We sell a cordless pole system to home gardeners, and the tool they keep asking for is a hedge trimmer for the far end of it. They want to stand on the ground and cut the sides and the flat top of a hedge taller than they are. It should cut on both strokes of the sweep, at least 400 mm at a time, in stems up to 14 mm. People sweep at about half a metre a second and won't forgive stems left standing. The head has to tilt at least 80 degrees one way for hedge tops and 20 the other way, in steps of 25 degrees or finer. A gloved hand should change the angle without tools, squeezing or pushing with no more than 40 N. Once set, it has to stay put with 25 N up or down at the blade tip.

The pole already exists, so fit it as it is. It has a captive collar with a 43 mm thread of 5.5 mm pitch, and a key rib 5 mm wide and 30 mm long. Two flat tabs, 9.5 x 1.2 mm, lie side by side in one plane, square to the line from the axis to the rib, with centres 12 mm apart. They bring 40 V DC, up to 200 W. Battery, switch and stall cut-out are in the handle. Keep our end under 2.3 kg, because it hangs at arm's length. Straight, it should be at least 1.1 m long for reach and at most 1.35 m to go in a car. It will meet wet leaves, sap and dust, and the teeth need a cover for carrying and storage.

We plan 100,000 a year at a middle price: cost matters, but it mustn't feel cheap. We mould plastics, stamp and assemble in house. Outside we can call on machining, die casting, forging, powder metal, extrusion, roll forming, springs, heat treatment, plating, and the usual catalogue suppliers.

## Design

**What the hedge does to the head**

1. **Loads.** The blade tip is about 703 mm from the tilt pivot, so 25 N there gives 17.6 Nm. I allow some 4 Nm for the head's weight and design the lock for 25 Nm. A jammed stem stalls the drive until the handle cuts out; I take 10 Nm at the crank.

**Closing on every stem**

2. **Two moving blades.** Each moves 15 mm, in opposite directions, so they pass each other by 30 mm, almost one 30.6 mm tooth pitch. With one fixed blade the other would need a 15 mm throw. Its eccentric would grow from 28 to about 43 mm, and nothing would balance its shaking.

3. **Teeth.** The gap is 15.6 mm wide at its root, 22.6 mm at the tips and 16.5 mm deep, so a 14 mm stem lies wholly inside. The shorter pair of rows has 15 working gaps: 15 x 30.6 = 459 mm.

4. **Speed.** At 0.5 m/s the bar must close at least every 16.5 mm, or 30 times a second. The crank closes the gaps twice a turn, so it needs 910 rpm. A 19,000 rpm motor geared 12.9 to 1 gives 1,470 rpm unloaded, which leaves room to slow down in the cut.

5. **Crank.** Each eccentric runs in a racetrack yoke cut in its own blade, which saves connecting rods and their joints. Two 3 mm pins, 7.5 mm from the axle, drive both eccentrics. At a stall each carries 10 / (2 x 0.0075) = 667 N, or 94 MPa in shear. A 0.4 mm plate between the eccentrics keeps each out of the other's yoke.

**Half a metre of blade on a thin bar**

6. **Support bar.** A steel channel, 17 x 9 x 1.5 mm, carries the blades. With 25 N at the tip, the section through the front root hole sees 12.8 Nm and about 250 MPa, or below 300 with the weight of bar and blades, against 355 at yield. A flat bar of similar weight, 17 x 2.7 mm, would see about 920 MPa at that hole and bend for good.

7. **Running clearance.** Eight hardened spacers, 3.8 mm long, stand in slots through two 1.8 mm blades. The bolts tighten fully on steel and the two blades keep 0.2 mm of free play, with nothing to adjust.

**Getting 200 W into a slim head**

8. **Upright motor, spur gears.** A motor lying in line with the bar needs a bevel pair, set for depth. Standing upright, it is parallel to the crank. One stage from a 13-tooth pinion would need a 134 mm wheel; two stages (13:42, 14:56) keep the largest to about 57 mm.

9. **Gearbox.** One glass-filled nylon moulding holds the motor face, upper bearing and bar, so the gear centres don't depend on the outer shell. Aluminium would be stiffer but twice as dense. The bar's root bolts go into steel inserts, so that clamp is steel throughout but for the bar's powder coat, which must be masked round the holes, or it creeps and the bolts loosen. A plug fills the bar's channel and an oiled felt wipes the lower blade at the exit.

10. **Cooling.** Air enters through about 590 mm² of slots in the hull's heel and passes through the motor to side grilles. A baffle round the can stops it from taking a short cut.

**Holding an angle, letting go by hand**

11. **Toothed lock.** A friction clamp with two faces of 15 mm mean radius would need about 4,200 N of clamping force at a friction of 0.2. Instead, a tooth on a sprung lever drops into one of six notches, 22.5 degrees apart. At 25 mm radius it carries 1,000 N, about 15 MPa on its flank.

12. **Lever.** Its pivot is directly above the tooth, so the lock's load doesn't turn it. The flanks taper 7 degrees a side: they wedge out play, and hold while friction exceeds 0.12. Squeezing the paddle toward the T-grip moves the tooth about 3.5 mm, against 2.4 mm of engagement.

13. **Housing.** The lock's 1,000 N passes through the lever's steel sleeve into a seat in each half, where I estimate local peaks near 50 MPa. PC-ABS breaks at 55, so the halves are PA6-GF30, which keeps about 100 when moist, and three ribs tie each seat to the roof. With 25 N at the tip, the gearbox also presses on the hull under the nose and parts the seam there. In PC-ABS I estimate 1.3 to 1.6 mm of the 2 mm lip. PA6-GF30 is at least twice as stiff, even when moist, which leaves up to 0.8 mm.

14. **Pole end.** The tube is aluminium, 30 x 1.2 mm, clamped between two arm halves. Where it enters the coupler, 1,102 mm from the blade tip, 25 N there gives 27.6 Nm and 37 MPa. The coupler carries the thread and key slot; a socket with two fork contacts sits in the tube's end.

**Making it, 100,000 a year**

- Blades: O1 tool steel, blanked, hardened and ground. Webs must stay wide enough to punch.
- Bar: roll-formed and powder coated, so one constant section.
- Gears, eccentrics, spacers: sintered and hardened, with ground bores or faces. They need straight walls and few levels.
- Discs, plates, contacts: stamped, with holes wider than the strip is thick.
- Housing halves, grilles, arm, lever, gearbox, cover and coupler in PA6-GF30; pivot caps in PP. Their main walls have draft, and their bosses are cored.
- Socket: flame-retardant PBT, moulded round the contacts.
- Sheath: extruded PVC, sawn to length. Tube: sawn, drilled, anodised. Felt: die cut. Springs: coiled.
- Bought: motor, needle bearing, bronze bushes, dowels, pivot axle, lever sleeve, inserts, ball, fasteners and wire.

**Putting it together**

1. Press the needle bearing, idler axle and inserts into the gearbox. Press the pinion on the motor and screw the motor on.
2. With the gearbox upside down, fit the idler and output gears.
3. Stack bar, spacers, eccentrics, isolating plate and blades on a jig; replace its pins with the bolts.
4. Add the lower disc, grease, felt and cover.
5. Solder the wires to the contacts, rivet socket and coupler to the tube, and bolt on the arm, leading the wires out through its near half. Add the detent spring and ball.
6. Weld the grilles into the housing halves while the nylon is still dry from the mould. Lay sleeve, drive and lever with its springs in the near housing. Lay in the pole and push it 4 mm forward onto the tooth; insert the pivot axle.
7. Solder the wires to the motor, close the far half, then fit the pivot screws, caps and sheath.

**Check against the brief**

- Cutting length, 400 mm: met, 459 mm on the shorter side.
- Stems of 14 mm: they fit the gap. Each blade has about 667 N at a stall in mid-stroke; cutting is to be tested.
- Sweep of 0.5 m/s: met unloaded; speed in the cut to be tested.
- Both cutting directions: met, teeth on both edges.
- Tilt: met, 90 and 22.5 degrees in 22.5 degree steps, without tools.
- Squeeze, 40 N: estimated at 26 N, to be tested with gloves on.
- 25 N at the tip: the bar and the tooth's flank hold by the sums above. That the tooth stays in isn't shown: measure its friction wet and greasy, and reduce the taper if it can fall to 0.12. The lever sleeve's seats hold only in sound material. A broken seat would let the running blades swing down, and a weld line beside its bore can halve its strength, so before release place the gates so that each seat's weld line lies where the load stresses it least, and test both seats on the first mouldings. The seam under the nose is the weak spot: it may open by up to 0.8 mm of its 2 mm lip, and before release it must be held shut. The 4.5 mm between hull and gearbox has no room for a housing screw, whose boss is 8.5 mm across, so work out a flatter fastening and test it on the first mouldings too.
- Mass, 2.3 kg: estimated at 2.1 kg, to be weighed.
- Length, 1.1 to 1.35 m: met, 1,231 mm with the sheath on.
- Pole interface: thread, key slot and contacts match the given sizes, and the motor is rated for 40 V and 200 W; fit to be tested.
- Wet and dirt: to be tested. The felt wipes only the lower blade, and the nose isn't sealed, so work out an upper wiper and a nose seal. The blades are bare O1, which rusts: they need a coating.
- Blade cover: partly missed. From the first tooth to the tip, the blades take up 509 mm over their whole stroke. A 494 mm sheath leaves one tooth beside the nose bare, or lets the tip stand out 15 mm, so this one is 515 mm long. It is open-ended, but the tip stays at least 5 mm inside. Only the pinch of its lips holds it, and its pull-off force will vary with the extrusion. A bare tooth can cut whoever carries the tool, so before release the sheath must stay on when carried: work out a pinch that holds at the loosest extrusion, or a catch, and test its pull-off force.
- Middle price: not costed; to be worked out for 100,000 a year. Whether it feels cheap is to be tried with users.
- Play in the pivots, estimated at 0.6 degrees, lets the tip move about 7 mm. That isn't yet staying put: tighten the 0.1 mm running fits of lever and arm, or ask the buyer how much movement is allowed.
- The model doesn't yet have the fastening under the nose, the surer hold for the sheath, the upper wiper, the nose seal or the blades' coating.

design.py (build123d, millimetres) builds the pieces and their assembly, and ends with product, the parts list, where each made piece names the folder of its shop programs. Part 1 of 2:

FILE: design.py
"""Pole hedge trimmer attachment: twin blades, geared motor head, tilt lock, tube and coupler."""
from functools import cache
from math import acos, cos, pi, radians, sin, tan

from build123d import *


WALL = 2.5
LOW = (Align.CENTER, Align.CENTER, Align.MIN)

# Cutter
CUT_Z = 16.5  # the plane in which the blades shear
BLADE_T, BLADE_PLAY, BEVEL = 1.8, 0.1, 45
TEETH, TOOTH_PITCH, FIRST_TOOTH = 16, 30.6, -87.5  # from the middle of the yoke
TOOTH_ROOT_W, TOOTH_TIP_W, GULLET_Y, TIP_Y, GULLET_R = 15, 8, 11, 27.5, 3
SHANK_W, BLADE_END, YOKE_RIM = 23, 12, 5.5
SLOT_PLAY, SLOT_SPARE = 0.4, 1.2  # across a guide slot, and beyond each end of the stroke
BAR_TIP, BAR_ROOT, BAR_W, BAR_H, BAR_T = -505, 38, 17, 9, 1.5
GUIDE_X = [-67 - 80 * k for k in range(6)]
ROOT_X = [6, 32]
INSERT_D, INSERT_L, INSERT_HEAD_D, INSERT_HEAD_T = 8, 10.5, 11, 1
M5_HOLE, M6_HOLE = 5.5, 6.2
SPACER_D, SPACER_BORE, SPACER_L = 8.2, 5.2, 2 * (BLADE_T + BLADE_PLAY)
WASHER_D, WASHER_T = 15, 1.2  # DIN 9021 M5
PLATE_L, PLATE_W, PLATE_T, PLATE_R = 39, BAR_W, WASHER_T, 1
STACK_LOW, STACK_TOP = CUT_Z - SPACER_L / 2, CUT_Z + SPACER_L / 2
BAR_Z = STACK_TOP + WASHER_T
BAR_FLOOR = BAR_Z + BAR_T
SHEATH_X, SHEATH_L, SHEATH_W, SHEATH_T, SHEATH_R = -519, 515, 60, 1, 3.2
SHEATH_FLOOR, SHEATH_TOP, LIP_Y = -8, 6.5, 22.5
SHEATH_RIB_Y, LIP_PINCH = 10.5, 0.4  # the pinch on the blades once they lie on each other

# Drive
THROW, ECCENTRIC_D, YOKE_PLAY = 7.5, 28, 0.2
ISOLATOR_T, YOKE_RELIEF = 0.4, 0.25
ECCENTRIC_T = (SPACER_L - ISOLATOR_T) / 2
PINION, FIRST_WHEEL = (0.8, 13, 0.3), (0.8, 42, -0.3)  # module, teeth, shift
SECOND_PINION, OUTPUT_WHEEL = (1, 14, 0.3), (1, 56, -0.3)
REDUCTION = FIRST_WHEEL[1] / PINION[1] * OUTPUT_WHEEL[1] / SECOND_PINION[1]
BACKLASH, PRESSURE_ANGLE = 0.16, radians(20)
AXLE_X = 68
IDLER_X = AXLE_X + OUTPUT_WHEEL[0] * (OUTPUT_WHEEL[1] + SECOND_PINION[1]) / 2
MOTOR_X = IDLER_X + PINION[0] * (FIRST_WHEEL[1] + PINION[1]) / 2
AXLE_D, AXLE_L, AXLE_Z, IDLER_D, IDLER_L, IDLER_Z = 8, 26, 7.5, 5, 28, 9
PIN_D, PIN_L, PIN_Y = 3, 10, 7.5
OUTPUT_W, SECOND_PINION_W, FIRST_WHEEL_W, PINION_W = 6.3, 7.5, 5, 7
DISC_D, DISC_T, SHIM_T, END_PLAY = 44, 1, 1, 0.25
RELIEF_REACH = DISC_D / 2 + THROW + 1
BEARING_D, NEEDLE_L, BUSH_L, IDLER_BUSH_D, IDLER_BUSH_L = 12, 8, 6, 8, 12
LIGHTENING_R, LIGHTENING_D, PAD_D, PAD_H = 17, 10, 48, 0.8
PRESS, PIN_PRESS, RUN = 0.02, 0.01, 0.03  # interference in a ground bore, and of a drive pin; play in a ground bore or a bearing
SEAT_PLAY, TURN_PLAY = 0.03, 0.1  # in a moulded seat that an axle is pushed into; in a moulded hole that turns or slips on
IDLER_AXLE_D = IDLER_D - RUN  # e7, in a bush that is H7 once it is pressed in
SEAT_PRESS = 0.08  # all that a moulded seat bears; each bearing is also shut in between the seat's floor and a thrust disc
COMPOUND_Z, PINION_Z = 19.4, 25.5
COMPOUND_TOP = COMPOUND_Z + SECOND_PINION_W + FIRST_WHEEL_W
NEEDLE_Z = STACK_TOP + OUTPUT_W + DISC_T + END_PLAY
BUSH_Z = STACK_LOW - DISC_T - END_PLAY - BUSH_L
MOTOR_Z, MOTOR_D, MOTOR_L, MOTOR_HOLES = 38.5, 42, 60, 29  # face of a 755 can motor, M5 holes
MOTOR_BOSS_D, MOTOR_BOSS_L, SHAFT_D, TERMINAL_Y, TERMINAL_H = 17.5, 3.5, 5, 15, 4
PORT_D, PORT_R, FAN_Z, FAN_H = 7, 15, 48, 6  # air enters by the face and leaves beside the fan
MOTOR_SCREWS = [(MOTOR_X, side * MOTOR_HOLES / 2) for side in (-1, 1)]

COVER_Z, CASE_Z, CASE_ROOF, BAY_ROOF, CASE_R, CASE_MOTOR_R = 7, 9.5, 31.5, 36, 34.5, 23
UNDER_ROOF = CASE_ROOF - WALL
CASE_NOSE_X, CASE_NOSE_W, CASE_LIP, CASE_EDGE_R = -3, 30, 1.5, 3.2
CASE_SCREWS = [(x, side * y) for x, y in ((37, 18), (114, 25.5)) for side in (-1, 1)]  # the front bosses merge with the nose's walls
CASE_PEGS, CASE_PEG_D, CASE_PEG_L = [(91, -27.5), (91, 27.5)], 4, 5
PLUG_X, PLUG_PLAY, WIPE_GAP, CASE_RIB_T = (-2.4, 38.5), 0.4, 0.4, 2  # the play leaves room for the bar's powder coat
BOSS_D, PILOT_D, SCREW_HOLE, SCREW_HEAD_D, SCREW_L = 8.5, 3.3, 4.4, 8.2, 14
FELT_X, FELT_W, FELT_T, FELT_SQUEEZE = sum(ROOT_X) / 2, CASE_NOSE_W - 2 * WALL, 6, 0.6

# Housing: plans are (x, half width), side views (x, z, corner radius)
NOSE_X, NOSE_R, BASE_R, BLEND_R = 2, 3.5, 10, 3
BASE_PLAN = [(-8, 12.5), (100, 41), (186, 25)]
BASE_SIDE = [(-20, 0, 0), (175.5, 0, 28), (175.5, 47, 12), (70, 47, 1500), (-20, 42, 0)]
CREASE_X, CREASE_Z, CREASE_W, CREASE_DEPTH = (10, 165), 27, 1.2, 0.6
GRIP_PLAN = [(35, 0), (36.5, 35.5), (67, 40), (70, 24.5)]
GRIP_FLANK = [GRIP_PLAN[-1], (135, 32), (220, 21)]
GRIP_SIDE = [(25, 96, 0), (145, 96, 250), (240, 68, 0), (210, 111, 20), (131, 123, 700), (25, 119.5, 0)]
GRIP_CORNER_R, GRIP_R, CROWN = 6, 4.5, 3
FACET, FACET_Z, FACET_DEPTH = [(66, 60), (103, 7), (260, 32), (260, 60)], 125, 2.2
SPINE_PLAN, SPINE_R, SPINE_Z = [(62, 0), (62.5, 16.8), (170, 21)], 9, (30, 109)
BRIDGE_PLAN, BRIDGE_SIDE = [(150, 0), (150, 18), (200, 18)], [(155, 52, 0), (190, 72, 0), (190, 100, 0), (155, 100, 0)]
TOWER_X, TOWER_HALF, TOWER_R = 121, 30.5, 60
VENT_Z, VENT_L, VENT_H, VENT_LEAN, VENT_R = 64, 35, 25, 4, 1.5
VENT_SLOTS, VENT_SLOT_L, VENT_SLOT_H, VENT_PITCH, GRILLE_T = 5, 28, 0.8, 4.4, 1.2  # before draft
INLETS, INLET_START, INLET_STEP, INLET_W, INLET_HALF = 8, -85, 10, 2.2, 18  # round the heel of the hull
BAFFLE_X, BAFFLE_Z, STEADY_L, STEADY_Z, CAN_PLAY = (63, 170), 46.5, 26, 81, 0.2
PIVOT_X, PIVOT_Z, DRUM_R, DRUM_HALF, DRUM_EDGE_R = 198, 76, 30, 36, 5.5
CAP_D, CAP_T, CAP_RECESS, HOOK_R, CAP_BARB, HOOK_L, HOOK_W = 45, 1.8, 1.2, 14, 0.35, 4.5, 5
SHELL_SCREWS = [(47.5, 108.5), (85, 62), (157, 16), (155, 59), (53, 38.5)]
CRADLE_RIBS = [(9, 6, 46), (31.3, 6, 46), (AXLE_X, 27, 46), (102, 12, 46), (138, 10, 34)]  # x, where it starts in y, height
SHELF_X, SHELF_Z, SHELF_Y = (9, 144), 27, 12  # the rib that holds the gearbox lengthwise
REACH = 42  # just outside the widest place
RIB_T, LIP_H, SCREW_FLOOR, PILOT_L = 1.4, 2, 3, 36

# Tilt lock
TILT_UP, TILT_DOWN, TILT_STEP = 22.5, 90, 22.5
TILTS = [TILT_STEP * k - TILT_UP for k in range(round((TILT_UP + TILT_DOWN) / TILT_STEP) + 1)]
HUB_R, HUB_HALF, HUB_BORE_L, RIM_R, RIM_HALF, RIM_BEYOND = 23, 22.5, 8, 26.5, 17, 16
PIVOT_D, PIVOT_L, PIVOT_THREAD_L, PIVOT_PLAY = 10, 60, 15, 0.3
LOCK_R, LOCK_TOOTH, LOCK_TAPER, TOOTH_TIP_R, TOOTH_HALF = 25, 5, 7, 24.1, 14  # the flanks wedge, and lock themselves
BALL_D, BALL_R, BALL_ANGLE, DIMPLE, BALL_SEAT = 5, 16.5, 270, 0.8, 7
BALL_Y = HUB_HALF + PIVOT_PLAY + DIMPLE - BALL_D / 2
WIRE_D, WIRE_R, WIRE_ANGLE, WIRE_HOLE = 2.4, 14.5, 135, 7
TRAP_X, TRAP_Y, TRAP_Z, TRAP_SLIT, TRAP_DEPTH = 152, 10, 91.5, 2.05, 6
LEVER_X, LEVER_Z, LEVER_HALF, LEVER_SWING = PIVOT_X - LOCK_R, 105, 8, 7  # the pivot stands over the tooth, so load doesn't turn the lever
EYE_R, EYE_SLEEVE_D, EYE_SEAT_L, EYE_SCREW_L = 7, 8, 9, 50
EYE_REACH = (19, 21)  # of the sleeve into the near and the far half: it takes the lock's load out toward their side walls
PADDLE_X, PADDLE_Z, PADDLE_HALF = (43, 60), (76, 80), 30
LEVER_BACK = [(90, PADDLE_Z[1]), (94, 107.5), (125, 110.5), (LEVER_X, 111.5), (176.5, 100)]
LEVER_FOOT = [(173.5, 88.5), (170.8, 81), (170.8, 72), (160, 72), (158.5, 88.5)]
LEVER_BELLY = [(157.5, 103.5), (112, 103.5), (101.5, 101), (98, PADDLE_Z[0])]
LEVER_POCKET = [(92.5, 79), (95.7, 79), (99.2, 102.8), (112, 105.5), (160.5, 105.5), (162.7, 75), (167.8, 75), (167.8, 82), (171, 91), (171.5, 96.5), (164, 101),
                (164, 109), (125, 108.5), (96, 105.5)]
SHUTTER_R, SHUTTER_ANGLES = 112, (182.5, 205)
NECK_SLOT = [(60.5, 73.5), (67, 73.5), (67, 100), (60.5, 100)]
SPRING_X, SPRING_TOP, SPRING_D, SPRING_WIRE = [73, 84], 116.5, 9.5, 0.9
SPRING_L, PEG_D, PEG_H = SPRING_TOP - PADDLE_Z[1], 5, 6
DETENT_D, DETENT_WIRE, DETENT_L = 4.8, 0.6, BALL_Y - BALL_D / 2 - BALL_SEAT + 0.7

# Pole, measured from the pivot
ARM_L, ARM_ROOT_R, ARM_END_R, ARM_BOLTS, ARM_RIBS = 141, 22, 20.7, [50, 116], [38, 72, 94]
HUB_EDGE_R, ARM_EDGE_R = 3, 3.5
HEAD_SEAT, HEAD_WELL, NUT_SEAT, NUT_WELL, ARM_BOSS_D, CLAMP_GAP = 18.6, 11.2, 16.2, 10.4, 16, 0.4
TUBE_X, TUBE_L, TUBE_D, TUBE_T, TUBE_HOLE = 34, 466, 30, 1.2, 6.1
COUPLER_X, COUPLER_L, SLEEVE_D, SLEEVE_END_D = 399, 115, 37.5, 35
FLANGE_D, FLANGE_T, COLLAR_D, COLLAR_L = 51, 3.5, 41, 10
THREAD_D, THREAD_PITCH, THREAD_TURNS, THREAD_FOOT, THREAD_CREST = 43, 5.5, 4, 4.6, 2.4
KEY_W, KEY_L = 5.5, 31
RIVET_X, RIVET_D, RIVET_HOLE, RIVET_SEAT, RIVET_WELL = [472, 487], 4, 4.1, 17.1, 8.6
SLIP, RIB_SLIP, GUIDE_RIBS = 0.3, 0.2, 6
MOUTH_L, SKIRT_L, SOCKET_WALL, BULKHEAD_T = 13, 36, 2, 4
CONTACT_Y, CONTACT_T, CONTACT_W, ANCHOR_D = 6, 0.8, 5.2, 2
SHANK_L, SOLDER_EYE_X, SOLDER_EYE_D = SKIRT_L + 10, -SKIRT_L - 7.5, 1.8  # the eyes stand clear of the skirt
FORK_L, FORK_SLOT, FORK_GAP = 12.5, 2.4, 0.95  # for a tab 9.5 x 1.2, IEC 61210


# ---------------------------------------------------------------- cutter

def gullet(grow=0):
    """The gap between two teeth, as it lies `grow` outside the cutting edge."""
    root, flare = (TOOTH_PITCH - TOOTH_ROOT_W) / 2, (TOOTH_ROOT_W - TOOTH_TIP_W) / 2 / (TIP_Y - GULLET_Y)
    depth = TIP_Y - GULLET_Y + 4
    with BuildSketch() as sketch:
        Polygon((-root, GULLET_Y), (root, GULLET_Y), (root + flare * depth, GULLET_Y + depth), (-root - flare * depth, GULLET_Y + depth), align=None)
        fillet(sketch.vertices().group_by(Axis.Y)[0], GULLET_R)
        if grow:
            offset(amount=grow, kind=Kind.INTERSECTION)
    return sketch.sketch


def tooth_rows(short):
    """Side and tooth places of both rows; the staggered row of the lower blade is one tooth short."""
    return [(-1, [FIRST_TOOTH - TOOTH_PITCH * k for k in range(TEETH)]),
            (1, [FIRST_TOOTH - TOOTH_PITCH * (k + 0.5) for k in range(TEETH - short)])]


def gullet_places(short):
    return [Location((x, 0), 90 - 90 * side) for side, row in tooth_rows(short)
            for x in [row[0] + TOOTH_PITCH / 2, *(x - TOOTH_PITCH / 2 for x in row)]]


def make_blade(short, relief):
    end = min(row[-1] for _, row in tooth_rows(short)) - BLADE_END
    travel = 2 * (THROW + SLOT_SPARE)
    with BuildPart() as part:
        with BuildSketch() as plan:
            SlotCenterToCenter(travel, ECCENTRIC_D + 2 * YOKE_RIM, rotation=90)
            Rectangle(-end, SHANK_W, align=(Align.MAX, Align.CENTER))
            fillet(plan.vertices().filter_by(lambda v: abs(abs(v.Y) - SHANK_W / 2) < 0.01 and v.X > end + 1), YOKE_RIM)
            for side, row in tooth_rows(short):
                with Locations(((row[0] + row[-1]) / 2, side * TIP_Y / 2)):
                    Rectangle(row[0] - row[-1] + 2 * BLADE_END, TIP_Y)
            SlotCenterToCenter(travel, ECCENTRIC_D + YOKE_PLAY, rotation=90, mode=Mode.SUBTRACT)
            with Locations(*[(x - AXLE_X, 0) for x in GUIDE_X]):
                SlotCenterToCenter(travel, SPACER_D + SLOT_PLAY, mode=Mode.SUBTRACT)
            with Locations((sum(ROOT_X) / 2 - AXLE_X, 0)):
                SlotCenterToCenter(travel + ROOT_X[1] - ROOT_X[0], SPACER_D + SLOT_PLAY, mode=Mode.SUBTRACT)
        extrude(amount=BLADE_T)
        with BuildSketch(Plane.XY.offset(BLADE_T + 0.5)):
            add(gullet((BLADE_T + 0.5) / tan(radians(BEVEL))))
        bevelled_gap = extrude(amount=-BLADE_T - 1, taper=90 - BEVEL, mode=Mode.PRIVATE)
        with Locations(*gullet_places(short)):
            add(bevelled_gap, mode=Mode.SUBTRACT)
        if relief:  # room for the isolating plate
            Box(2 * RELIEF_REACH, 2 * RELIEF_REACH, relief, align=LOW, mode=Mode.SUBTRACT)
    return part.part


def make_upper_blade(relief=YOKE_RELIEF):
    return make_blade(0, relief)


def make_lower_blade(relief=YOKE_RELIEF):
    return make_blade(1, relief)


def make_support_bar():
    with BuildPart() as part:
        with BuildSketch(Plane.YZ.offset(BAR_TIP)) as profile:
            Rectangle(BAR_W, BAR_H, align=(Align.CENTER, Align.MIN))
            fillet(profile.vertices().group_by(Axis.Y)[0], 2 * BAR_T)
            with Locations((0, BAR_T + BAR_H)):
                RectangleRounded(BAR_W - 2 * BAR_T, 2 * BAR_H, BAR_T, mode=Mode.SUBTRACT)
        extrude(amount=BAR_ROOT - BAR_TIP)
        with Locations(*[(x, 0) for x in GUIDE_X + ROOT_X]):
            Hole(M5_HOLE / 2)
    return part.part


def ring(outer, bore, length):
    with BuildPart() as part:
        Cylinder(outer / 2, length, align=LOW)
        Hole(bore / 2)
    return part.part


def make_spacer(stock=0):
    return ring(SPACER_D + stock, SPACER_BORE, SPACER_L + stock)


def make_pressure_plate():
    """One lies above the blades' roots and one below; they guide them and cover their slot."""
    with BuildPart() as part:
        with BuildSketch():
            RectangleRounded(PLATE_L, PLATE_W, PLATE_R)
            with GridLocations(ROOT_X[1] - ROOT_X[0], 0, 2, 1):
                Circle(M5_HOLE / 2, mode=Mode.SUBTRACT)
        extrude(amount=PLATE_T)
    return part.part


def make_sheath():
    """A trough whose curled lips press the blades onto two ribs under their spine; its floor is the spring."""
    wall_y, rib_top = (SHEATH_W - SHEATH_T) / 2, -BLADE_T - BLADE_PLAY / 2
    half = [(LIP_Y, rib_top + 2 * BLADE_T - LIP_PINCH + SHEATH_T / 2), (LIP_Y, SHEATH_TOP), (wall_y, SHEATH_TOP), (wall_y, SHEATH_FLOOR)]
    with BuildPart() as part:
        with BuildSketch(Plane.YZ):
            with BuildLine():
                FilletPolyline(*half, *[(-y, z) for y, z in half[::-1]], radius=SHEATH_R)
                offset(amount=SHEATH_T / 2)
            make_face()
            with Locations((-SHEATH_RIB_Y, SHEATH_FLOOR), (SHEATH_RIB_Y, SHEATH_FLOOR)):
                Rectangle(SHEATH_T, rib_top - SHEATH_FLOOR, align=(Align.CENTER, Align.MIN))
        extrude(amount=SHEATH_L)
    return part.part


# ---------------------------------------------------------------- drive

def polar(radius, angle):
    return radius * cos(angle), radius * sin(angle)


def gear(module, teeth, shift):
    """Outline of an involute spur gear, with a tooth on +x."""
    pitch = module * teeth / 2
    base, tip, root = pitch * cos(PRESSURE_ANGLE), pitch + module * (1 + shift), pitch - module * (1.25 - shift)
    involute = lambda r: tan(acos(base / r)) - acos(base / r)
    half = (module * (pi / 2 + 2 * shift * tan(PRESSURE_ANGLE)) - BACKLASH / 2) / (2 * pitch) + involute(pitch)
    start = max(base + 0.001, root - 0.1)
    flank = [polar(r, half - involute(r)) for r in (start, (start + tip) / 2, tip)]
    other = [(x, -y) for x, y in flank]
    with BuildSketch() as tooth:
        with BuildLine():
            ThreePointArc(*flank)
            Line(flank[-1], other[-1])
            ThreePointArc(*other)
            Polyline(other[0], (0, 0), flank[0])
        make_face()
    with BuildSketch() as sketch:
        Circle(root)
        with PolarLocations(0, teeth):
            add(tooth.sketch)
        fillet(sketch.vertices().filter_by(lambda v: Vector(v).length < root + 0.001), 0.25 * module)
    return sketch.sketch


def make_pinion(stock=0):
    with BuildPart() as part:
        extrude(gear(*PINION), PINION_W, dir=(0, 0, 1))
        Hole((SHAFT_D - PRESS - stock) / 2)
    return part.part


def make_compound_gear(stock=0):
    with BuildPart() as part:
        extrude(gear(*SECOND_PINION), SECOND_PINION_W, dir=(0, 0, 1))
        with BuildSketch(Plane.XY.offset(SECOND_PINION_W)):
            add(gear(*FIRST_WHEEL))
        extrude(amount=FIRST_WHEEL_W)
        Hole((IDLER_BUSH_D - stock) / 2)
    return part.part


def make_output_gear(stock=0):
    """The pad on its underside keeps the teeth off the upper blade."""
    with BuildPart() as part:
        with BuildSketch(Plane.XY.offset(PAD_H)):
            add(gear(*OUTPUT_WHEEL))
        extrude(amount=OUTPUT_W - PAD_H)
        Cylinder(PAD_D / 2, PAD_H, align=LOW)
        Hole((AXLE_D - PRESS - stock) / 2)
        with GridLocations(0, 2 * PIN_Y, 1, 2):
            Hole((PIN_D - stock) / 2)
        with PolarLocations(LIGHTENING_R, 4, 45):
            Hole(LIGHTENING_D / 2)
    return part.part


def pinned_disc(d, throw, thickness, play):
    """A disc that sits on the main axle and both drive pins."""
    with BuildPart() as part:
        with Locations((throw, 0)):
            Cylinder(d / 2, thickness, align=LOW)
        Hole((AXLE_D + play) / 2)
        with GridLocations(0, 2 * PIN_Y, 1, 2):
            Hole((PIN_D + play) / 2)
    return part.part


def make_eccentric(stock=0):
    return pinned_disc(ECCENTRIC_D + stock, THROW, ECCENTRIC_T + stock, RUN - stock)


def make_isolating_plate():
    """Covers both eccentrics, so that neither can reach the other's yoke."""
    return pinned_disc(DISC_D, 0, ISOLATOR_T, 0.2)


def make_thrust_disc():
    return ring(DISC_D, AXLE_D + 0.2, DISC_T)


def make_felt():
    """Stands across the nose: it seals on the pressure plate, and its horns wipe and oil the blade beside the slot."""
    height = STACK_LOW + FELT_SQUEEZE - CASE_Z
    with BuildPart() as part:
        with BuildSketch() as outline:
            Rectangle(FELT_W, height, align=(Align.CENTER, Align.MIN))
            with Locations((0, height)):
                Rectangle(PLATE_W, 2 * PLATE_T, mode=Mode.SUBTRACT)
            fillet(outline.vertices(), 0.5)
        extrude(amount=FELT_T)
    return part.part


def motor_bay(inset):
    with BuildSketch() as sketch:
        with Locations(((IDLER_X + MOTOR_X) / 2, 0)):
            SlotCenterToCenter(MOTOR_X - IDLER_X, 2 * (CASE_MOTOR_R - inset))
    return sketch.sketch

def gear_bay(inset):
    with BuildSketch() as sketch:
        with Locations((CASE_NOSE_X + inset, 0)):
            Rectangle(AXLE_X, CASE_NOSE_W - 2 * inset, align=(Align.MIN, Align.CENTER))
        with Locations((AXLE_X, 0)):
            Circle(CASE_R - inset)
    return sketch.sketch


@cache
def gear_case(inset):
    """Gearbox and cover as one body, `inset` under their outside."""
    with BuildPart() as part:
        for plan, roof in ((gear_bay(inset), CASE_ROOF), (motor_bay(inset), BAY_ROOF)):
            with BuildPart() as bay:
                with BuildSketch(Plane.XY.offset(COVER_Z)):
                    add(plan)
                extrude(amount=roof - inset - COVER_Z, taper=1)
                fillet(bay.edges().group_by(Axis.Z)[-1].filter_by(lambda e: e.center().X > NOSE_X), CASE_EDGE_R - inset)
    return part.part

def post(places, d, start, end, draft=0.5, mode=Mode.ADD, plane=Plane.XY):
    """Round bosses or holes in the piece being built, `d` across at `start`, narrowing toward `end`."""
    length = abs(end - start)
    with Locations(plane.offset(start)), Locations(*places):
        if draft:
            Cone(d / 2, d / 2 - length * tan(radians(draft)), length, rotation=(0 if end > start else 180, 0, 0), align=LOW, mode=mode)
        else:
            Cylinder(d / 2, length, rotation=(0 if end > start else 180, 0, 0), align=LOW, mode=mode)


def bore(places, d, start, end, draft=0, plane=Plane.XY):
    post(places, d, start, end, draft, Mode.SUBTRACT, plane)


def case_outside():
    with BuildPart() as part:
        add(gear_case(0))
        post(CASE_SCREWS + CASE_PEGS, BOSS_D + 0.2, COVER_Z, CASE_Z + SCREW_L + 1, 1)
        post([(AXLE_X, 0)], BEARING_D + 2 * WALL, CASE_ROOF, NEEDLE_Z + NEEDLE_L + WALL, 1)
        for places, d in (([(MOTOR_X, 0)], MOTOR_BOSS_D), (MOTOR_SCREWS, M5_HOLE), ([(IDLER_X, 0)], IDLER_D)):  # air reaches the motor's face between these pads
            post(places, d + 2 * WALL, BAY_ROOF - 1, MOTOR_Z, 1)
        for d, floor in ((INSERT_HEAD_D, BAR_FLOOR + INSERT_L - INSERT_HEAD_T), (INSERT_D, UNDER_ROOF)):  # each insert's recess and lead-in
            bore([(x, 0) for x in ROOT_X], d + 0.2, floor, CASE_ROOF)
    return part.part


def channel_plug():
    """Fills the bar's channel through the whole nose: it shuts out water and chips, and keeps the bar from slewing."""
    width = BAR_W - 2 * BAR_T - PLUG_PLAY
    with BuildPart() as part:
        with BuildSketch(Plane.XY.offset(UNDER_ROOF)), Locations((sum(PLUG_X) / 2, 0)):
            Rectangle(PLUG_X[1] - PLUG_X[0], width)
        extrude(amount=BAR_FLOOR - UNDER_ROOF, taper=0.5)
        fillet(part.edges().group_by(Axis.Z)[0].filter_by(Axis.X), BAR_T)
        with BuildSketch(Plane.XY.offset(BAR_FLOOR)), Locations((sum(ROOT_X) / 2, 0)):
            RectangleRounded(ROOT_X[1] - ROOT_X[0] - INSERT_D - 2 * WALL, width - 2 * WALL, 1)
        extrude(amount=UNDER_ROOF - BAR_FLOOR, taper=1, mode=Mode.SUBTRACT)
    return part.part


def make_gearbox():
    axle, idler, roots = [(AXLE_X, 0)], [(IDLER_X, 0)], [(x, 0) for x in ROOT_X]
    over_blades, under_roof = STACK_TOP + WIPE_GAP, Plane.XY.offset(UNDER_ROOF)
    with BuildPart() as part:
        add(case_outside())
        add(gear_case(WALL), mode=Mode.SUBTRACT)
        split(bisect_by=Plane.XY.offset(CASE_Z))
        with BuildSketch(under_roof), Locations(*roots):  # bulkheads tie each insert to the side walls
            Rectangle(CASE_RIB_T, CASE_NOSE_W - WALL)
        extrude(amount=over_blades - UNDER_ROOF, taper=0.5)
        for length, width, top in ((4 * WALL, SHANK_W + 2 * WIPE_GAP, over_blades), (2 * PLUG_X[1], BAR_W + 2 * PLUG_PLAY, UNDER_ROOF)):  # blades and bar leave here
            with BuildSketch(Plane.XY.offset(CASE_Z)), Locations((CASE_NOSE_X, 0)):
                Rectangle(length, width)
            extrude(amount=top - CASE_Z, taper=0.5, mode=Mode.SUBTRACT)
        add(channel_plug())
        with BuildSketch(under_roof), Locations(((ROOT_X[1] + AXLE_X) / 2, 0)), GridLocations(0, AXLE_D, 1, 2):  # ribs from the plug to the bearing's boss
            Rectangle(AXLE_X - ROOT_X[1], CASE_RIB_T)
        extrude(amount=NEEDLE_Z + 0.5 - UNDER_ROOF, taper=1)
        bore(roots, INSERT_D - SEAT_PRESS, BAR_FLOOR, CASE_ROOF)
        post(axle, BEARING_D + 2 * WALL, CASE_ROOF - 1, NEEDLE_Z, 1)
        bore(axle, BEARING_D - SEAT_PRESS, NEEDLE_Z, NEEDLE_Z + NEEDLE_L)
        post(idler, IDLER_D + 2 * WALL, BAY_ROOF - 1, COMPOUND_TOP + SHIM_T + END_PLAY, 1)
        bore(idler, IDLER_AXLE_D - SEAT_PRESS / 2, COMPOUND_TOP, IDLER_Z + IDLER_L)
        bore([(MOTOR_X, 0)], MOTOR_BOSS_D + 0.15, CASE_ROOF, MOTOR_Z)
        bore(MOTOR_SCREWS, M5_HOLE, CASE_ROOF, MOTOR_Z)
        bore(CASE_SCREWS, PILOT_D + 0.1, CASE_Z, CASE_Z + SCREW_L - 1, 0.6)
        bore(CASE_PEGS, CASE_PEG_D + TURN_PLAY, CASE_Z, CASE_Z + SCREW_L - 1, 0.5)
    return part.part


def make_gearbox_cover():
    axle, idler = [(AXLE_X, 0)], [(IDLER_X, 0)]
    with BuildPart() as part:
        add(case_outside())
        split(bisect_by=Plane.XY.offset(CASE_Z), keep=Keep.BOTTOM)
        with BuildSketch(Plane.XY.offset(CASE_Z)):  # a lip that holds the grease, and the felt's pocket
            for inset, mode in ((WALL + 0.2, Mode.ADD), (WALL + 0.2 + CASE_LIP, Mode.SUBTRACT)):
                add([gear_bay(inset), motor_bay(inset)], mode=mode)
            with Locations((FELT_X + FELT_T / 2 + 0.1, 0)):
                Rectangle(2 * FELT_X, CASE_NOSE_W, align=(Align.MAX, Align.CENTER), mode=Mode.SUBTRACT)
            with Locations((FELT_X, 0)), GridLocations(FELT_T + CASE_LIP + 0.2, 0, 2, 1):
                Rectangle(CASE_LIP, FELT_W - CASE_LIP)
        extrude(amount=LIP_H)
        with BuildSketch(Plane.XY.offset(CASE_Z)), Locations((CASE_NOSE_X + WALL / 2, 0)):  # shuts the nose under the blades
            Rectangle(CASE_RIB_T, SHANK_W + WIPE_GAP)
        extrude(amount=STACK_LOW - WIPE_GAP - CASE_Z, taper=1)
        post(CASE_PEGS, CASE_PEG_D, CASE_Z, CASE_Z + CASE_PEG_L)  # keep the bearings in line
        post(axle, BEARING_D + 2 * WALL, CASE_Z - 1, BUSH_Z + BUSH_L, 1)
        post(axle, BEARING_D + 2 * WALL, CASE_Z - 1, BUSH_Z - WALL, 1)
        bore(axle, BEARING_D - SEAT_PRESS, BUSH_Z + BUSH_L, BUSH_Z)
        bore(axle, AXLE_D + 1, BUSH_Z, BUSH_Z - 0.5)
        post(idler, IDLER_D + 2 * WALL, CASE_Z - 1, COMPOUND_Z - SHIM_T - END_PLAY, 1)
        bore(idler, IDLER_AXLE_D + SEAT_PLAY, COMPOUND_Z, IDLER_Z - 0.3)  # carries the lower end of the idler axle
        bore(CASE_SCREWS, SCREW_HOLE, COVER_Z, CASE_Z)
    return part.part


# ---------------------------------------------------------------- housing

def round_corners(sketch, corners):
    for x, y, radius in corners:
        if radius:
            fillet(sketch.vertices().filter_by(lambda v: abs(v.X - x) + abs(abs(v.Y) - y) < 0.01), radius)


def plan_view(corners, arc=(), radii=()):
    """A plan that is the same on both sides: straight through `corners`, then along `arc`."""
    end = (arc or corners)[-1]
    with BuildSketch() as sketch:
        with BuildLine():
            Polyline(*corners)
            if arc:
                ThreePointArc(*arc)
            Line(end, (end[0] + 0.5, 0))
            mirror(about=Plane.XZ)
        make_face()
        round_corners(sketch, [(*corner, radius) for corner, radius in zip(corners[1:], radii)])
    return sketch.sketch


def pad(plan, side, draft, edge_r, inset):
    """The near half of a body that has this plan and side view, with its rims rounded."""
    with BuildSketch() as side_view:
        Polygon(*[corner[:2] for corner in side], align=None)
        round_corners(side_view, side)
        offset(amount=-inset, kind=Kind.INTERSECTION)
    with BuildPart() as across:
        extrude(side_view.sketch, REACH, taper=draft)
    with BuildPart() as part:
        with BuildSketch(Plane.XY.offset(-1)):
            add(plan)
            offset(amount=-inset, kind=Kind.INTERSECTION)
        extrude(amount=FACET_Z)
        add(across.part, rotation=(90, 0, 0), mode=Mode.INTERSECT)
        if edge_r:
            fillet((part.edges() - part.edges().filter_by(Axis.Z)).filter_by(lambda e: e.center().Y < -0.1), edge_r - inset)
    return part.part


def base_body(inset):
    """The hull round the gearbox."""
    with BuildPart() as part:
        add(pad(plan_view([(BASE_PLAN[0][0], 0), BASE_PLAN[0]], BASE_PLAN), BASE_SIDE, 1.5, BASE_R, inset))
        split(bisect_by=Plane((NOSE_X + inset, 0, 0), z_dir=(1, 0.02, 0)))
        fillet(part.faces().sort_by(Axis.X)[0].edges().filter_by(lambda e: e.center().Y < -0.1), NOSE_R - inset)
    return part.part


def grip_body(inset):
    """The T-shaped top, with a sunk facet along its flank."""
    grip = pad(plan_view(GRIP_PLAN, GRIP_FLANK, [GRIP_CORNER_R] * 3), GRIP_SIDE, CROWN, GRIP_R, inset)
    with BuildPart() as facet:
        with BuildSketch(Plane.XY.offset(FACET_Z - 2 * inset)):
            Polygon(*[(x, -y) for x, y in FACET[::-1]], align=None)
        extrude(amount=-15 + inset, taper=30)
        add(grip.moved(Location((0, -0.3, -FACET_DEPTH))), mode=Mode.SUBTRACT)
    return grip - facet.part


def column_body(inset):
    """The spine between hull and top, which swells round the motor."""
    with BuildPart() as part:
        with BuildSketch(Plane.XY.offset(SPINE_Z[0])) as plan:
            with Locations((TOWER_X, TOWER_R - TOWER_HALF)):
                Circle(TOWER_R)
            split(bisect_by=Plane.XZ.offset(SPINE_PLAN[1][1]))
            add(plan_view(SPINE_PLAN))
            fillet(plan.vertices().filter_by(lambda v: v.Y < -1), SPINE_R)
            offset(amount=-inset, kind=Kind.INTERSECTION)
        extrude(amount=SPINE_Z[1] - SPINE_Z[0])
        split(bisect_by=Plane.XZ)
    return part.part


def drum_body(inset):
    with BuildPart() as part:
        post([(PIVOT_X, PIVOT_Z)], 2 * (DRUM_R - inset), 0, DRUM_HALF - inset * (1 + CAP_RECESS / WALL), 1.5, plane=Plane.XZ)
        fillet(part.edges().sort_by(Axis.Y)[0], DRUM_EDGE_R - inset)
    return part.part


def blended(first, second, radius):
    with BuildPart() as part:
        add([first, second])
        if radius:
            fillet(new_edges(first, second, combined=part.part).filter_by(lambda e: e.center().Y < -0.1), radius)
    return part.part


@cache
def skin(inset):
    """The near half of the head as a solid, `inset` under its outside."""
    radius = 0 if inset else BLEND_R
    with BuildPart() as part:
        add(blended(base_body(inset), column_body(inset), radius))
        add(blended(grip_body(inset), drum_body(inset), radius))
        add(pad(plan_view(BRIDGE_PLAN), BRIDGE_SIDE, 1.5, 0, inset))
    return part.part


@cache
def openings():
    """Where the gearbox's nose, the lever, the cooling air and the swinging arm pass through the wall; the slot's ends stop the arm."""
    heel_x, _, heel_r = BASE_SIDE[1]
    with BuildPart() as part:
        with BuildSketch(Plane.XZ), Locations((heel_x - heel_r, heel_r)), PolarLocations(heel_r - WALL / 2, INLETS, INLET_START, INLETS * INLET_STEP):
            Rectangle(3 * WALL, INLET_W)
        extrude(amount=INLET_HALF, taper=0.5, both=True)
        with BuildSketch(Plane.XZ):
            Polygon(*NECK_SLOT, align=None)
        extrude(amount=LEVER_HALF + PIVOT_PLAY, taper=0.5, both=True)
        with BuildSketch(Plane.XZ), Locations((NOSE_X, (COVER_Z + CASE_ROOF) / 2)):
            Rectangle(12, CASE_ROOF - COVER_Z + 0.7)
        extrude(amount=CASE_NOSE_W / 2 + 0.1, taper=1, both=True)
        with BuildSketch(Plane.XZ), Locations((PIVOT_X, PIVOT_Z)):
            Polygon((0, 0), *[polar(3 * DRUM_R, radians(a)) for a in (-TILT_DOWN, -TILT_DOWN / 2, TILT_UP)], align=None)
        extrude(amount=HUB_HALF + PIVOT_PLAY, both=True)
        for angle in (-TILT_UP, TILT_DOWN):
            with Locations(Location((PIVOT_X, 0, PIVOT_Z), (0, 90 + angle, 0))):
                Cylinder(ARM_ROOT_R - 0.1, 3 * DRUM_R, align=LOW)
    return part.part


def vent_outline(grow):
    with BuildSketch(Plane.XZ) as sketch:
        with Locations((TOWER_X, VENT_Z)):
            Polygon(*[((u * VENT_L + v * VENT_LEAN) / 2, v * VENT_H / 2) for u, v in ((-1, -1), (1, -1), (1, 1), (-1, 1))], align=None)
        fillet(sketch.vertices(), VENT_R)
        offset(amount=grow)
    return sketch.sketch


def screw_places(far):
    """Each housing screw, and how far from the seam its bosses part; the last passes through the steel sleeve that the lever turns on."""
    return [*[(p, 0) for p in SHELL_SCREWS], ((LEVER_X, LEVER_Z), EYE_REACH[far])]


def seam_face(inset):
    return skin(inset).faces().sort_by(Axis.Y)[-1]


def ribs(places, width, height, end):
    """Ribs from outside a half in to `end`."""
    with BuildPart() as part:
        with BuildSketch(Plane.XZ.offset(REACH)), Locations(*places):
            Rectangle(width + 0.6, height + 0.6)
        extrude(amount=end - REACH, taper=0.5)
    return part.part


def fittings(far):
    """Bosses, ribs and rings inside a half. All."""
    across, pivot, eye = {"plane": Plane.XZ}, [(PIVOT_X, PIVOT_Z)], [(LEVER_X, LEVER_Z)]
    cheek, shoulder, well_floor = HUB_HALF + PIVOT_PLAY, LEVER_HALF + PIVOT_PLAY, PIVOT_L / 2 - WALL
    with BuildPart() as part:
        post(pivot, PIVOT_D + 2 * WALL + 0.4, DRUM_HALF, cheek, **across)
        post(pivot, WASHER_D + 2 * WALL + 1, DRUM_HALF, well_floor, **across)
        with BuildSketch(Plane.XZ.offset(DRUM_HALF)), Locations(*pivot), PolarLocations(0, 2, 45, 180):
            Rectangle(2 * DRUM_R, RIB_T + 0.2)
        extrude(amount=well_floor - DRUM_HALF, taper=0.5)
        if far:  # the ball's track
            with BuildSketch(Plane.XZ.offset(DRUM_HALF)), Locations(*pivot):
                Circle(BALL_R + WALL / 2)
                Circle(BALL_R - WALL / 2, mode=Mode.SUBTRACT)
            extrude(amount=cheek - DRUM_HALF, taper=0.5)
            with Locations(*[(PIVOT_X + x, -BALL_Y + TURN_PLAY / 2, PIVOT_Z + z) for x, z in (polar(BALL_R, radians(BALL_ANGLE - a)) for a in TILTS)]):
                Sphere((BALL_D + TURN_PLAY) / 2, mode=Mode.SUBTRACT)
        for x, start, height in CRADLE_RIBS:
            add(ribs([(x, height / 2)], RIB_T, height, start))
        add(ribs([(sum(SHELF_X) / 2, SHELF_Z)], SHELF_X[1] - SHELF_X[0], RIB_T, SHELF_Y))
        add(gear_case(0), mode=Mode.SUBTRACT)
        add(ribs([(sum(BAFFLE_X) / 2, BAFFLE_Z)], BAFFLE_X[1] - BAFFLE_X[0], RIB_T, 0))  # parts inlets from grilles, so the air must pass through the motor
        add(ribs([(MOTOR_X, STEADY_Z)], STEADY_L, RIB_T, 0))  # steadies the can's upper end
        bore([(MOTOR_X, 0)], MOTOR_D + CAN_PLAY, MOTOR_Z, MOTOR_Z + MOTOR_L)
        add(ribs([(x + side * SPRING_D / 3, SPRING_TOP + 1) for x in SPRING_X for side in (-1, 1)], RIB_T, 9, 0))  # cradles for the lever's springs
        bore([(x, 0) for x in SPRING_X], SPRING_D + 0.6, SPRING_TOP, PADDLE_Z[1])
        add(ribs([(LEVER_X + dx, LEVER_Z + EYE_R) for dx in (-5.5, 0, 5.5)], WALL, 2 * EYE_R, shoulder))  # tie the lever's boss to roof and wall
        if not far:  # a tie to the hull's roof, and a slit that grips both wires
            add(ribs([(SHELL_SCREWS[-1][0], SHELL_SCREWS[-1][1] + 4.5)], 6, 4, 0))
            add(ribs([(TRAP_X, TRAP_Z)], RIB_T, TRAP_SLIT + 2 * WALL, TRAP_Y))
            with Locations((TRAP_X, -TRAP_Y, TRAP_Z)):
                Box(2 * WALL, 2 * TRAP_DEPTH, TRAP_SLIT, mode=Mode.SUBTRACT)
        post(eye, 2 * EYE_R + 1, REACH, shoulder, 1, **across)
        post(SHELL_SCREWS, (SCREW_HEAD_D + 4 if far else BOSS_D) + 0.4, REACH, 0, **across)
        for place, end in screw_places(far):
            bore([place], SCREW_HOLE if far else PILOT_D + 0.1, end, end + PILOT_L, 0.5, **across)
        bore(eye, EYE_SLEEVE_D + SEAT_PLAY, shoulder, EYE_REACH[far], **across)
        bore(eye, EYE_SLEEVE_D + PIVOT_PLAY, shoulder, EYE_REACH[far] - EYE_SEAT_L, 1, **across)  # the seat's lead-in
        bore(pivot, PIVOT_D + SEAT_PLAY, cheek, DRUM_HALF, **across)
        add(skin(WALL / 2), mode=Mode.INTERSECT)
    return part.part


@cache
def wells(far):
    """The cap's recess and the screws' wells, sunk from the outside."""
    with BuildPart() as part:
        post([(PIVOT_X, PIVOT_Z)], CAP_D + 0.4, DRUM_HALF + 1, DRUM_HALF - CAP_RECESS, plane=Plane.XZ)
        post([(PIVOT_X, PIVOT_Z)], WASHER_D + 1, DRUM_HALF, PIVOT_L / 2, 1, plane=Plane.XZ)
        if far:
            for place, end in screw_places(far):
                post([place], SCREW_HEAD_D + 0.6, REACH, end + SCREW_FLOOR, plane=Plane.XZ)
    return part.part


def crease():
    """The fine line along the hull's flank."""
    with BuildPart() as part:
        with Locations((sum(CREASE_X) / 2, 0, CREASE_Z)):
            Box(CREASE_X[1] - CREASE_X[0], 2 * REACH, CREASE_W)
        add(base_body(CREASE_DEPTH), mode=Mode.SUBTRACT)
    return part.part


def make_housing(far):
    with BuildPart() as part:
        add(skin(0))
        add([skin(WALL), crease()], mode=Mode.SUBTRACT)
        if not far:  # lip along the seam
            extrude(seam_face(WALL / 2) - seam_face(WALL), LIP_H, (0, 1, 0))
        add(openings(), mode=Mode.SUBTRACT)
        add(fittings(far))
        if far:  # and its rebate
            extrude(seam_face(WALL / 2 - 0.1) - seam_face(WALL + 0.1), LIP_H + 0.2, (0, -1, 0), mode=Mode.SUBTRACT)
        add(wells(far), mode=Mode.SUBTRACT)
        with BuildSketch(Plane.XZ.offset(DRUM_HALF)), Locations((PIVOT_X, PIVOT_Z)):  # windows for the cap's hooks
            Circle(HOOK_R)
            Circle(HOOK_R - 2, mode=Mode.SUBTRACT)
            Rectangle(2 * DRUM_R, HOOK_W + 0.6, mode=Mode.INTERSECT)
        extrude(amount=-2 * WALL, mode=Mode.SUBTRACT)
        extrude(vent_outline(0).moved(Location((0, -MOTOR_D / 2, 0))), REACH, (0, -1, 0), mode=Mode.SUBTRACT)
    return part.part.mirror(Plane.XZ) if far else part.part


def make_near_housing():
    return make_housing(far=False)


def make_far_housing():
    return make_housing(far=True)


def make_near_grille():
    """Fills the vent window; its flange lies against the inside of the wall."""
    with BuildPart() as part:
        for grow, outside, inside in ((-0.25, 0.5, WALL + 0.5), (2.5, WALL, WALL + GRILLE_T)):
            with BuildPart():
                extrude(vent_outline(grow + 0.5), TOWER_HALF, (0, -1, 0), taper=1)
                with Locations((TOWER_X, TOWER_R - TOWER_HALF, VENT_Z)):
                    Cylinder(TOWER_R - outside, 2 * VENT_H, mode=Mode.INTERSECT)
                    Cylinder(TOWER_R - inside, 2 * VENT_H, mode=Mode.SUBTRACT)
        rows = [VENT_PITCH * (k - (VENT_SLOTS - 1) / 2) for k in range(VENT_SLOTS)]
        with BuildSketch(Plane.XZ), Locations(*[(TOWER_X + dz * VENT_LEAN / VENT_H, VENT_Z + dz) for dz in rows]):
            SlotOverall(VENT_SLOT_L, VENT_SLOT_H)
        extrude(amount=TOWER_HALF, taper=-1, mode=Mode.SUBTRACT)
    return part.part


def make_far_grille():
    return make_near_grille().mirror(Plane.XZ)

def make_pivot_cap():
    """Covers the pivot's screw."""
    r, barb = HOOK_R - 0.05, HOOK_R + CAP_BARB
    with BuildPart() as part:
        with BuildSketch(Plane.XZ):
            Polygon((r - 1, 0), (r - 0.9, -HOOK_L), (r - 0.2, -HOOK_L), (barb, -WALL - 0.5), (barb, -WALL - 0.2), (r, -WALL - 0.05), (r, 0), align=None)
        revolve(axis=Axis.Z)
        Box(CAP_D, HOOK_W, CAP_D, mode=Mode.INTERSECT)
        with BuildSketch(Plane.XZ) as disc:
            Polygon((0, 0), (r + 2, 0), (CAP_D / 2, 0.25), (CAP_D / 2, CAP_T), (0, CAP_T), align=None)
            fillet(disc.vertices().group_by(Axis.X)[-1].sort_by(Axis.Y)[-1], 0.8)
        revolve(axis=Axis.Z)
    return part.part

# ---------------------------------------------------------------- tilt lock and pole

def wedge(tip):
    """The flanks that the lever's tooth and each notch share, from outside the rim in to the radius `tip`."""
    half = [(-r, LOCK_TOOTH / 2 + (r - LOCK_R) * tan(radians(LOCK_TAPER))) for r in (tip, RIM_R + 2)]
    with BuildSketch() as sketch:
        Polygon(*half, *[(x, -z) for x, z in half[::-1]], align=None)
    return sketch.sketch


def sector(radius, *angles):
    with BuildSketch() as sketch:
        Circle(radius)
        Polygon((0, 0), *[polar(2 * radius, radians(a)) for a in angles], align=None, mode=Mode.INTERSECT)
    return sketch.sketch


def make_tilt_lever():
    """Squeezing the paddle up to the T draws the tooth out of the hub."""
    with BuildPart() as part:
        with BuildSketch(Plane.XZ):
            with Locations((LEVER_X, LEVER_Z)):
                add(sector(SHUTTER_R, *SHUTTER_ANGLES))
                Circle(SHUTTER_R - WALL, mode=Mode.SUBTRACT)
                Circle(EYE_R)
            Polygon(*[(PADDLE_X[0], PADDLE_Z[1]), *LEVER_BACK, *LEVER_FOOT, *LEVER_BELLY, (PADDLE_X[0], PADDLE_Z[0])][::-1], align=None)
        extrude(amount=LEVER_HALF, taper=0.5)
        with BuildSketch(Plane.XZ):
            Polygon(*LEVER_FOOT[::-1], align=None)
            with Locations((PIVOT_X, PIVOT_Z)):
                add(wedge(TOOTH_TIP_R))
        extrude(amount=TOOTH_HALF, taper=0.5)
        with BuildSketch(Plane.XZ), Locations((sum(PADDLE_X) / 2, sum(PADDLE_Z) / 2)):
            Rectangle(PADDLE_X[1] - PADDLE_X[0], PADDLE_Z[1] - PADDLE_Z[0])
        extrude(amount=PADDLE_HALF, taper=0.5)
        with BuildSketch(Plane.XZ.offset(TOOTH_HALF)):
            Polygon(*LEVER_POCKET, align=None)
        extrude(amount=WALL / 2 - TOOTH_HALF, taper=0.6, mode=Mode.SUBTRACT)
        bore([(LEVER_X, LEVER_Z)], EYE_SLEEVE_D + TURN_PLAY, 0, LEVER_HALF, plane=Plane.XZ)
        mirror(about=Plane.XZ)
        post([(x, 0) for x in SPRING_X], PEG_D, PADDLE_Z[1] - 1, PADDLE_Z[1] + PEG_H, 5)
    return part.part


@cache
def hub_rim():
    """The rim before its notches are sunk."""
    with BuildPart() as part:
        with BuildSketch(Plane.XZ):
            add(sector(RIM_R, *[180 + a for a in (TILTS[0] - RIM_BEYOND, *TILTS, TILTS[-1] + RIM_BEYOND)]))
        extrude(amount=RIM_HALF, taper=0.5)
    return part.part


@cache
def arm_body(inset):
    """The near half of hub and arm as a solid, `inset` under their outside."""
    with BuildPart() as part:
        post([(0, 0)], 2 * (HUB_R - inset), 0, HUB_HALF - inset, 1, plane=Plane.XZ)
        fillet(part.edges().sort_by(Axis.Y)[0], HUB_EDGE_R - inset)
        with BuildPart() as arm:
            Cone(ARM_ROOT_R - inset, ARM_END_R - inset, ARM_L - inset, rotation=(0, 90, 0), align=LOW)
            fillet(arm.edges().sort_by(Axis.X)[-1], ARM_EDGE_R - inset)
            split(bisect_by=Plane.XZ)
    return part.part


@cache
def arm_pockets(far):
    """Wells for the bolts' heads or nuts, and for the detent ball."""
    with BuildPart() as part:
        with BuildSketch(Plane.XZ.offset(HUB_HALF)), Locations(*[(x, 0) for x in ARM_BOLTS]):
            RegularPolygon(NUT_WELL / 2, 6, major_radius=False) if far else Circle(HEAD_WELL / 2)
        extrude(amount=(NUT_SEAT if far else HEAD_SEAT) - HUB_HALF, taper=1)
        if far:
            post([polar(BALL_R, radians(BALL_ANGLE))], BALL_D + 0.45, HUB_HALF + 1, BALL_SEAT, plane=Plane.XZ)
    return part.part


def make_arm(far):
    across, bolts = {"plane": Plane.XZ}, [(x, 0) for x in ARM_BOLTS]
    with BuildPart() as inside:
        add(ribs([(x, 0) for x in ARM_RIBS], RIB_T, 2 * HUB_R, 0))  # saddles for the tube
        post(bolts, ARM_BOSS_D, HUB_HALF, 0, **across)
        post([(0, 0)], PIVOT_D + 2 * WALL + 0.4, HUB_HALF, HUB_HALF - HUB_BORE_L, **across)  # the pivot's eye and its spokes
        for size in ((2 * HUB_R, RIB_T), (RIB_T, 2 * HUB_R)):
            add(ribs([(0, 0)], *size, HUB_HALF - HUB_BORE_L))
        if far:
            post([polar(BALL_R, radians(BALL_ANGLE))], BALL_D + 4.5, HUB_HALF, BALL_SEAT - 2, **across)
        add(arm_body(1), mode=Mode.INTERSECT)
    with BuildPart() as part:
        add([hub_rim(), arm_body(0)])
        with BuildSketch(Plane.XZ), PolarLocations(0, len(TILTS), TILTS[0], TILT_STEP * len(TILTS)):  # the notches have the tooth's draft
            add(wedge(HUB_R))
        extrude(amount=TOOTH_HALF + 2 * PIVOT_PLAY, taper=0.5, mode=Mode.SUBTRACT)
        add(arm_body(WALL), mode=Mode.SUBTRACT)
        add(inside.part)
        post([(0, 0)], TUBE_D, TUBE_X, ARM_L, 0, Mode.SUBTRACT, Plane.YZ)
        bore([(0, 0)], PIVOT_D + TURN_PLAY, 0, HUB_HALF, **across)
        if not far:  # both wires leave here
            bore([polar(WIRE_R, radians(WIRE_ANGLE))], WIRE_HOLE, HUB_HALF - 2 * WALL, HUB_HALF, 1, **across)
        add(arm_pockets(far), mode=Mode.SUBTRACT)
        bore(bolts, M6_HOLE, 0, HUB_HALF, **across)
        split(bisect_by=Plane.XZ.offset(CLAMP_GAP / 2))  # the halves close on the tube before they meet
    return part.part.mirror(Plane.XZ) if far else part.part


def make_near_arm():
    return make_arm(far=False)


def make_far_arm():
    return make_arm(far=True)


def make_tube():
    with BuildPart() as part:
        with BuildSketch(Plane.YZ):
            Circle(TUBE_D / 2)
            Circle(TUBE_D / 2 - TUBE_T, mode=Mode.SUBTRACT)
        extrude(amount=TUBE_L)
        bore([(x - TUBE_X, 0) for x in ARM_BOLTS], TUBE_HOLE, -TUBE_D, TUBE_D, plane=Plane.XZ)
        bore([(x - TUBE_X, 0) for x in RIVET_X], RIVET_HOLE, 0, -TUBE_D)
    return part.part


def coupler_bore():
    """Radius along the bore: closest at the rivets, drafted toward both ends."""
    waist, slope = sum(RIVET_X) / 2 - COUPLER_X, tan(radians(0.5))
    return [(x, (TUBE_D + SLIP) / 2 + abs(x - waist) * slope) for x in (0, waist, COUPLER_L)]


def make_coupler():
    root, start, rivets = SLEEVE_D / 2, COLLAR_L - 1, [(x - COUPLER_X, 0) for x in RIVET_X]
    with BuildPart() as part:
        with BuildSketch() as profile:
            Polygon(*coupler_bore(), (COUPLER_L, SLEEVE_END_D / 2), (COUPLER_L - KEY_L, root), (COLLAR_L + 0.5, root),
                    (COLLAR_L, COLLAR_D / 2), (FLANGE_T + 0.3, COLLAR_D / 2), (FLANGE_T, FLANGE_D / 2), (0, FLANGE_D / 2), align=None)
            fillet(profile.vertices().group_by(Axis.Y)[-1].sort_by(Axis.X)[-1], 1.5)
        revolve(axis=Axis.X)
        with BuildSketch(Plane.YZ), PolarLocations((TUBE_D + RIB_SLIP + RIB_T) / 2, GUIDE_RIBS):  # steady the tube in the drafted bore
            Rectangle(RIB_T, RIB_T)
        extrude(amount=coupler_bore()[1][0])
        with BuildSketch(), Locations((start, 0)):
            Polygon((-THREAD_FOOT / 2, root - 0.3), (THREAD_FOOT / 2, root - 0.3), (THREAD_CREST / 2, THREAD_D / 2), (-THREAD_CREST / 2, THREAD_D / 2), align=None)
        turn = sweep(path=Edge.make_helix(THREAD_PITCH, THREAD_PITCH, root, (start, 0, 0), (1, 0, 0)), is_frenet=True, mode=Mode.PRIVATE)
        with Locations(*[(k * THREAD_PITCH, 0, 0) for k in range(THREAD_TURNS)]):
            add(turn)
        with BuildSketch(Plane.XY.offset(root + 1)), Locations((COUPLER_L, 0)):
            Rectangle(2 * KEY_L, KEY_W)
        extrude(amount=-root / 2, taper=1, mode=Mode.SUBTRACT)
        bore(rivets, RIVET_HOLE, 0, -FLANGE_D)
        bore(rivets, RIVET_WELL, -RIVET_SEAT, -FLANGE_D)  # the heads lie under the stem's surface
    return part.part


def contact_places():
    return [Pos(0, side * CONTACT_Y + CONTACT_T / 2, 0) * Rot(90, 0, 0) for side in (-1, 1)]


def make_socket(drilled=True):
    """Sits in the tube's end."""
    skirt, mouth, draft = (TUBE_D - SLIP) / 2 - TUBE_T, TUBE_D / 2, tan(radians(0.6))
    with BuildPart() as part:
        with BuildSketch():
            Polygon((0, 0), (0, mouth - WALL), (MOUTH_L, mouth - WALL + MOUTH_L * draft), (MOUTH_L, mouth - MOUTH_L * draft), (0, mouth), (0, skirt), (-SKIRT_L, skirt - SKIRT_L * draft),
                    (-SKIRT_L, skirt - SOCKET_WALL), (-BULKHEAD_T, skirt - SOCKET_WALL - SKIRT_L * draft), (-BULKHEAD_T, 0), align=None)
        revolve(axis=Axis.X)
        with BuildSketch(Plane.YZ):  # barrier between the poles
            Rectangle(SOCKET_WALL, TUBE_D - WALL)
        extrude(amount=FORK_L, taper=1)
        add([place * make_contact() for place in contact_places()], mode=Mode.SUBTRACT)
        if drilled:
            bore([(x - TUBE_X - TUBE_L, 0) for x in RIVET_X], RIVET_HOLE, 0, -TUBE_D)
    return part.part


def make_contact():
    """A fork for a flat tab."""
    half = [(-SHANK_L, CONTACT_W / 2), (FORK_L, CONTACT_W / 2), (FORK_L, FORK_SLOT / 2 + 0.1), (FORK_L - 2, FORK_GAP / 2), (FORK_L - 4, FORK_SLOT / 2), (1, FORK_SLOT / 2)]
    with BuildPart() as part:
        with BuildSketch() as outline:
            Polygon(*[(x, -y) for x, y in half], *half[::-1], align=None)
            fillet(outline.vertices(), 0.5)
            for x, d in ((SOLDER_EYE_X, SOLDER_EYE_D), (-BULKHEAD_T / 2, ANCHOR_D)):
                with Locations((x, 0)):
                    Circle(d / 2, mode=Mode.SUBTRACT)
        extrude(amount=CONTACT_T)
    return part.part


def make_lever_spring():
    return ring(SPRING_D, SPRING_D - 2 * SPRING_WIRE, SPRING_L)
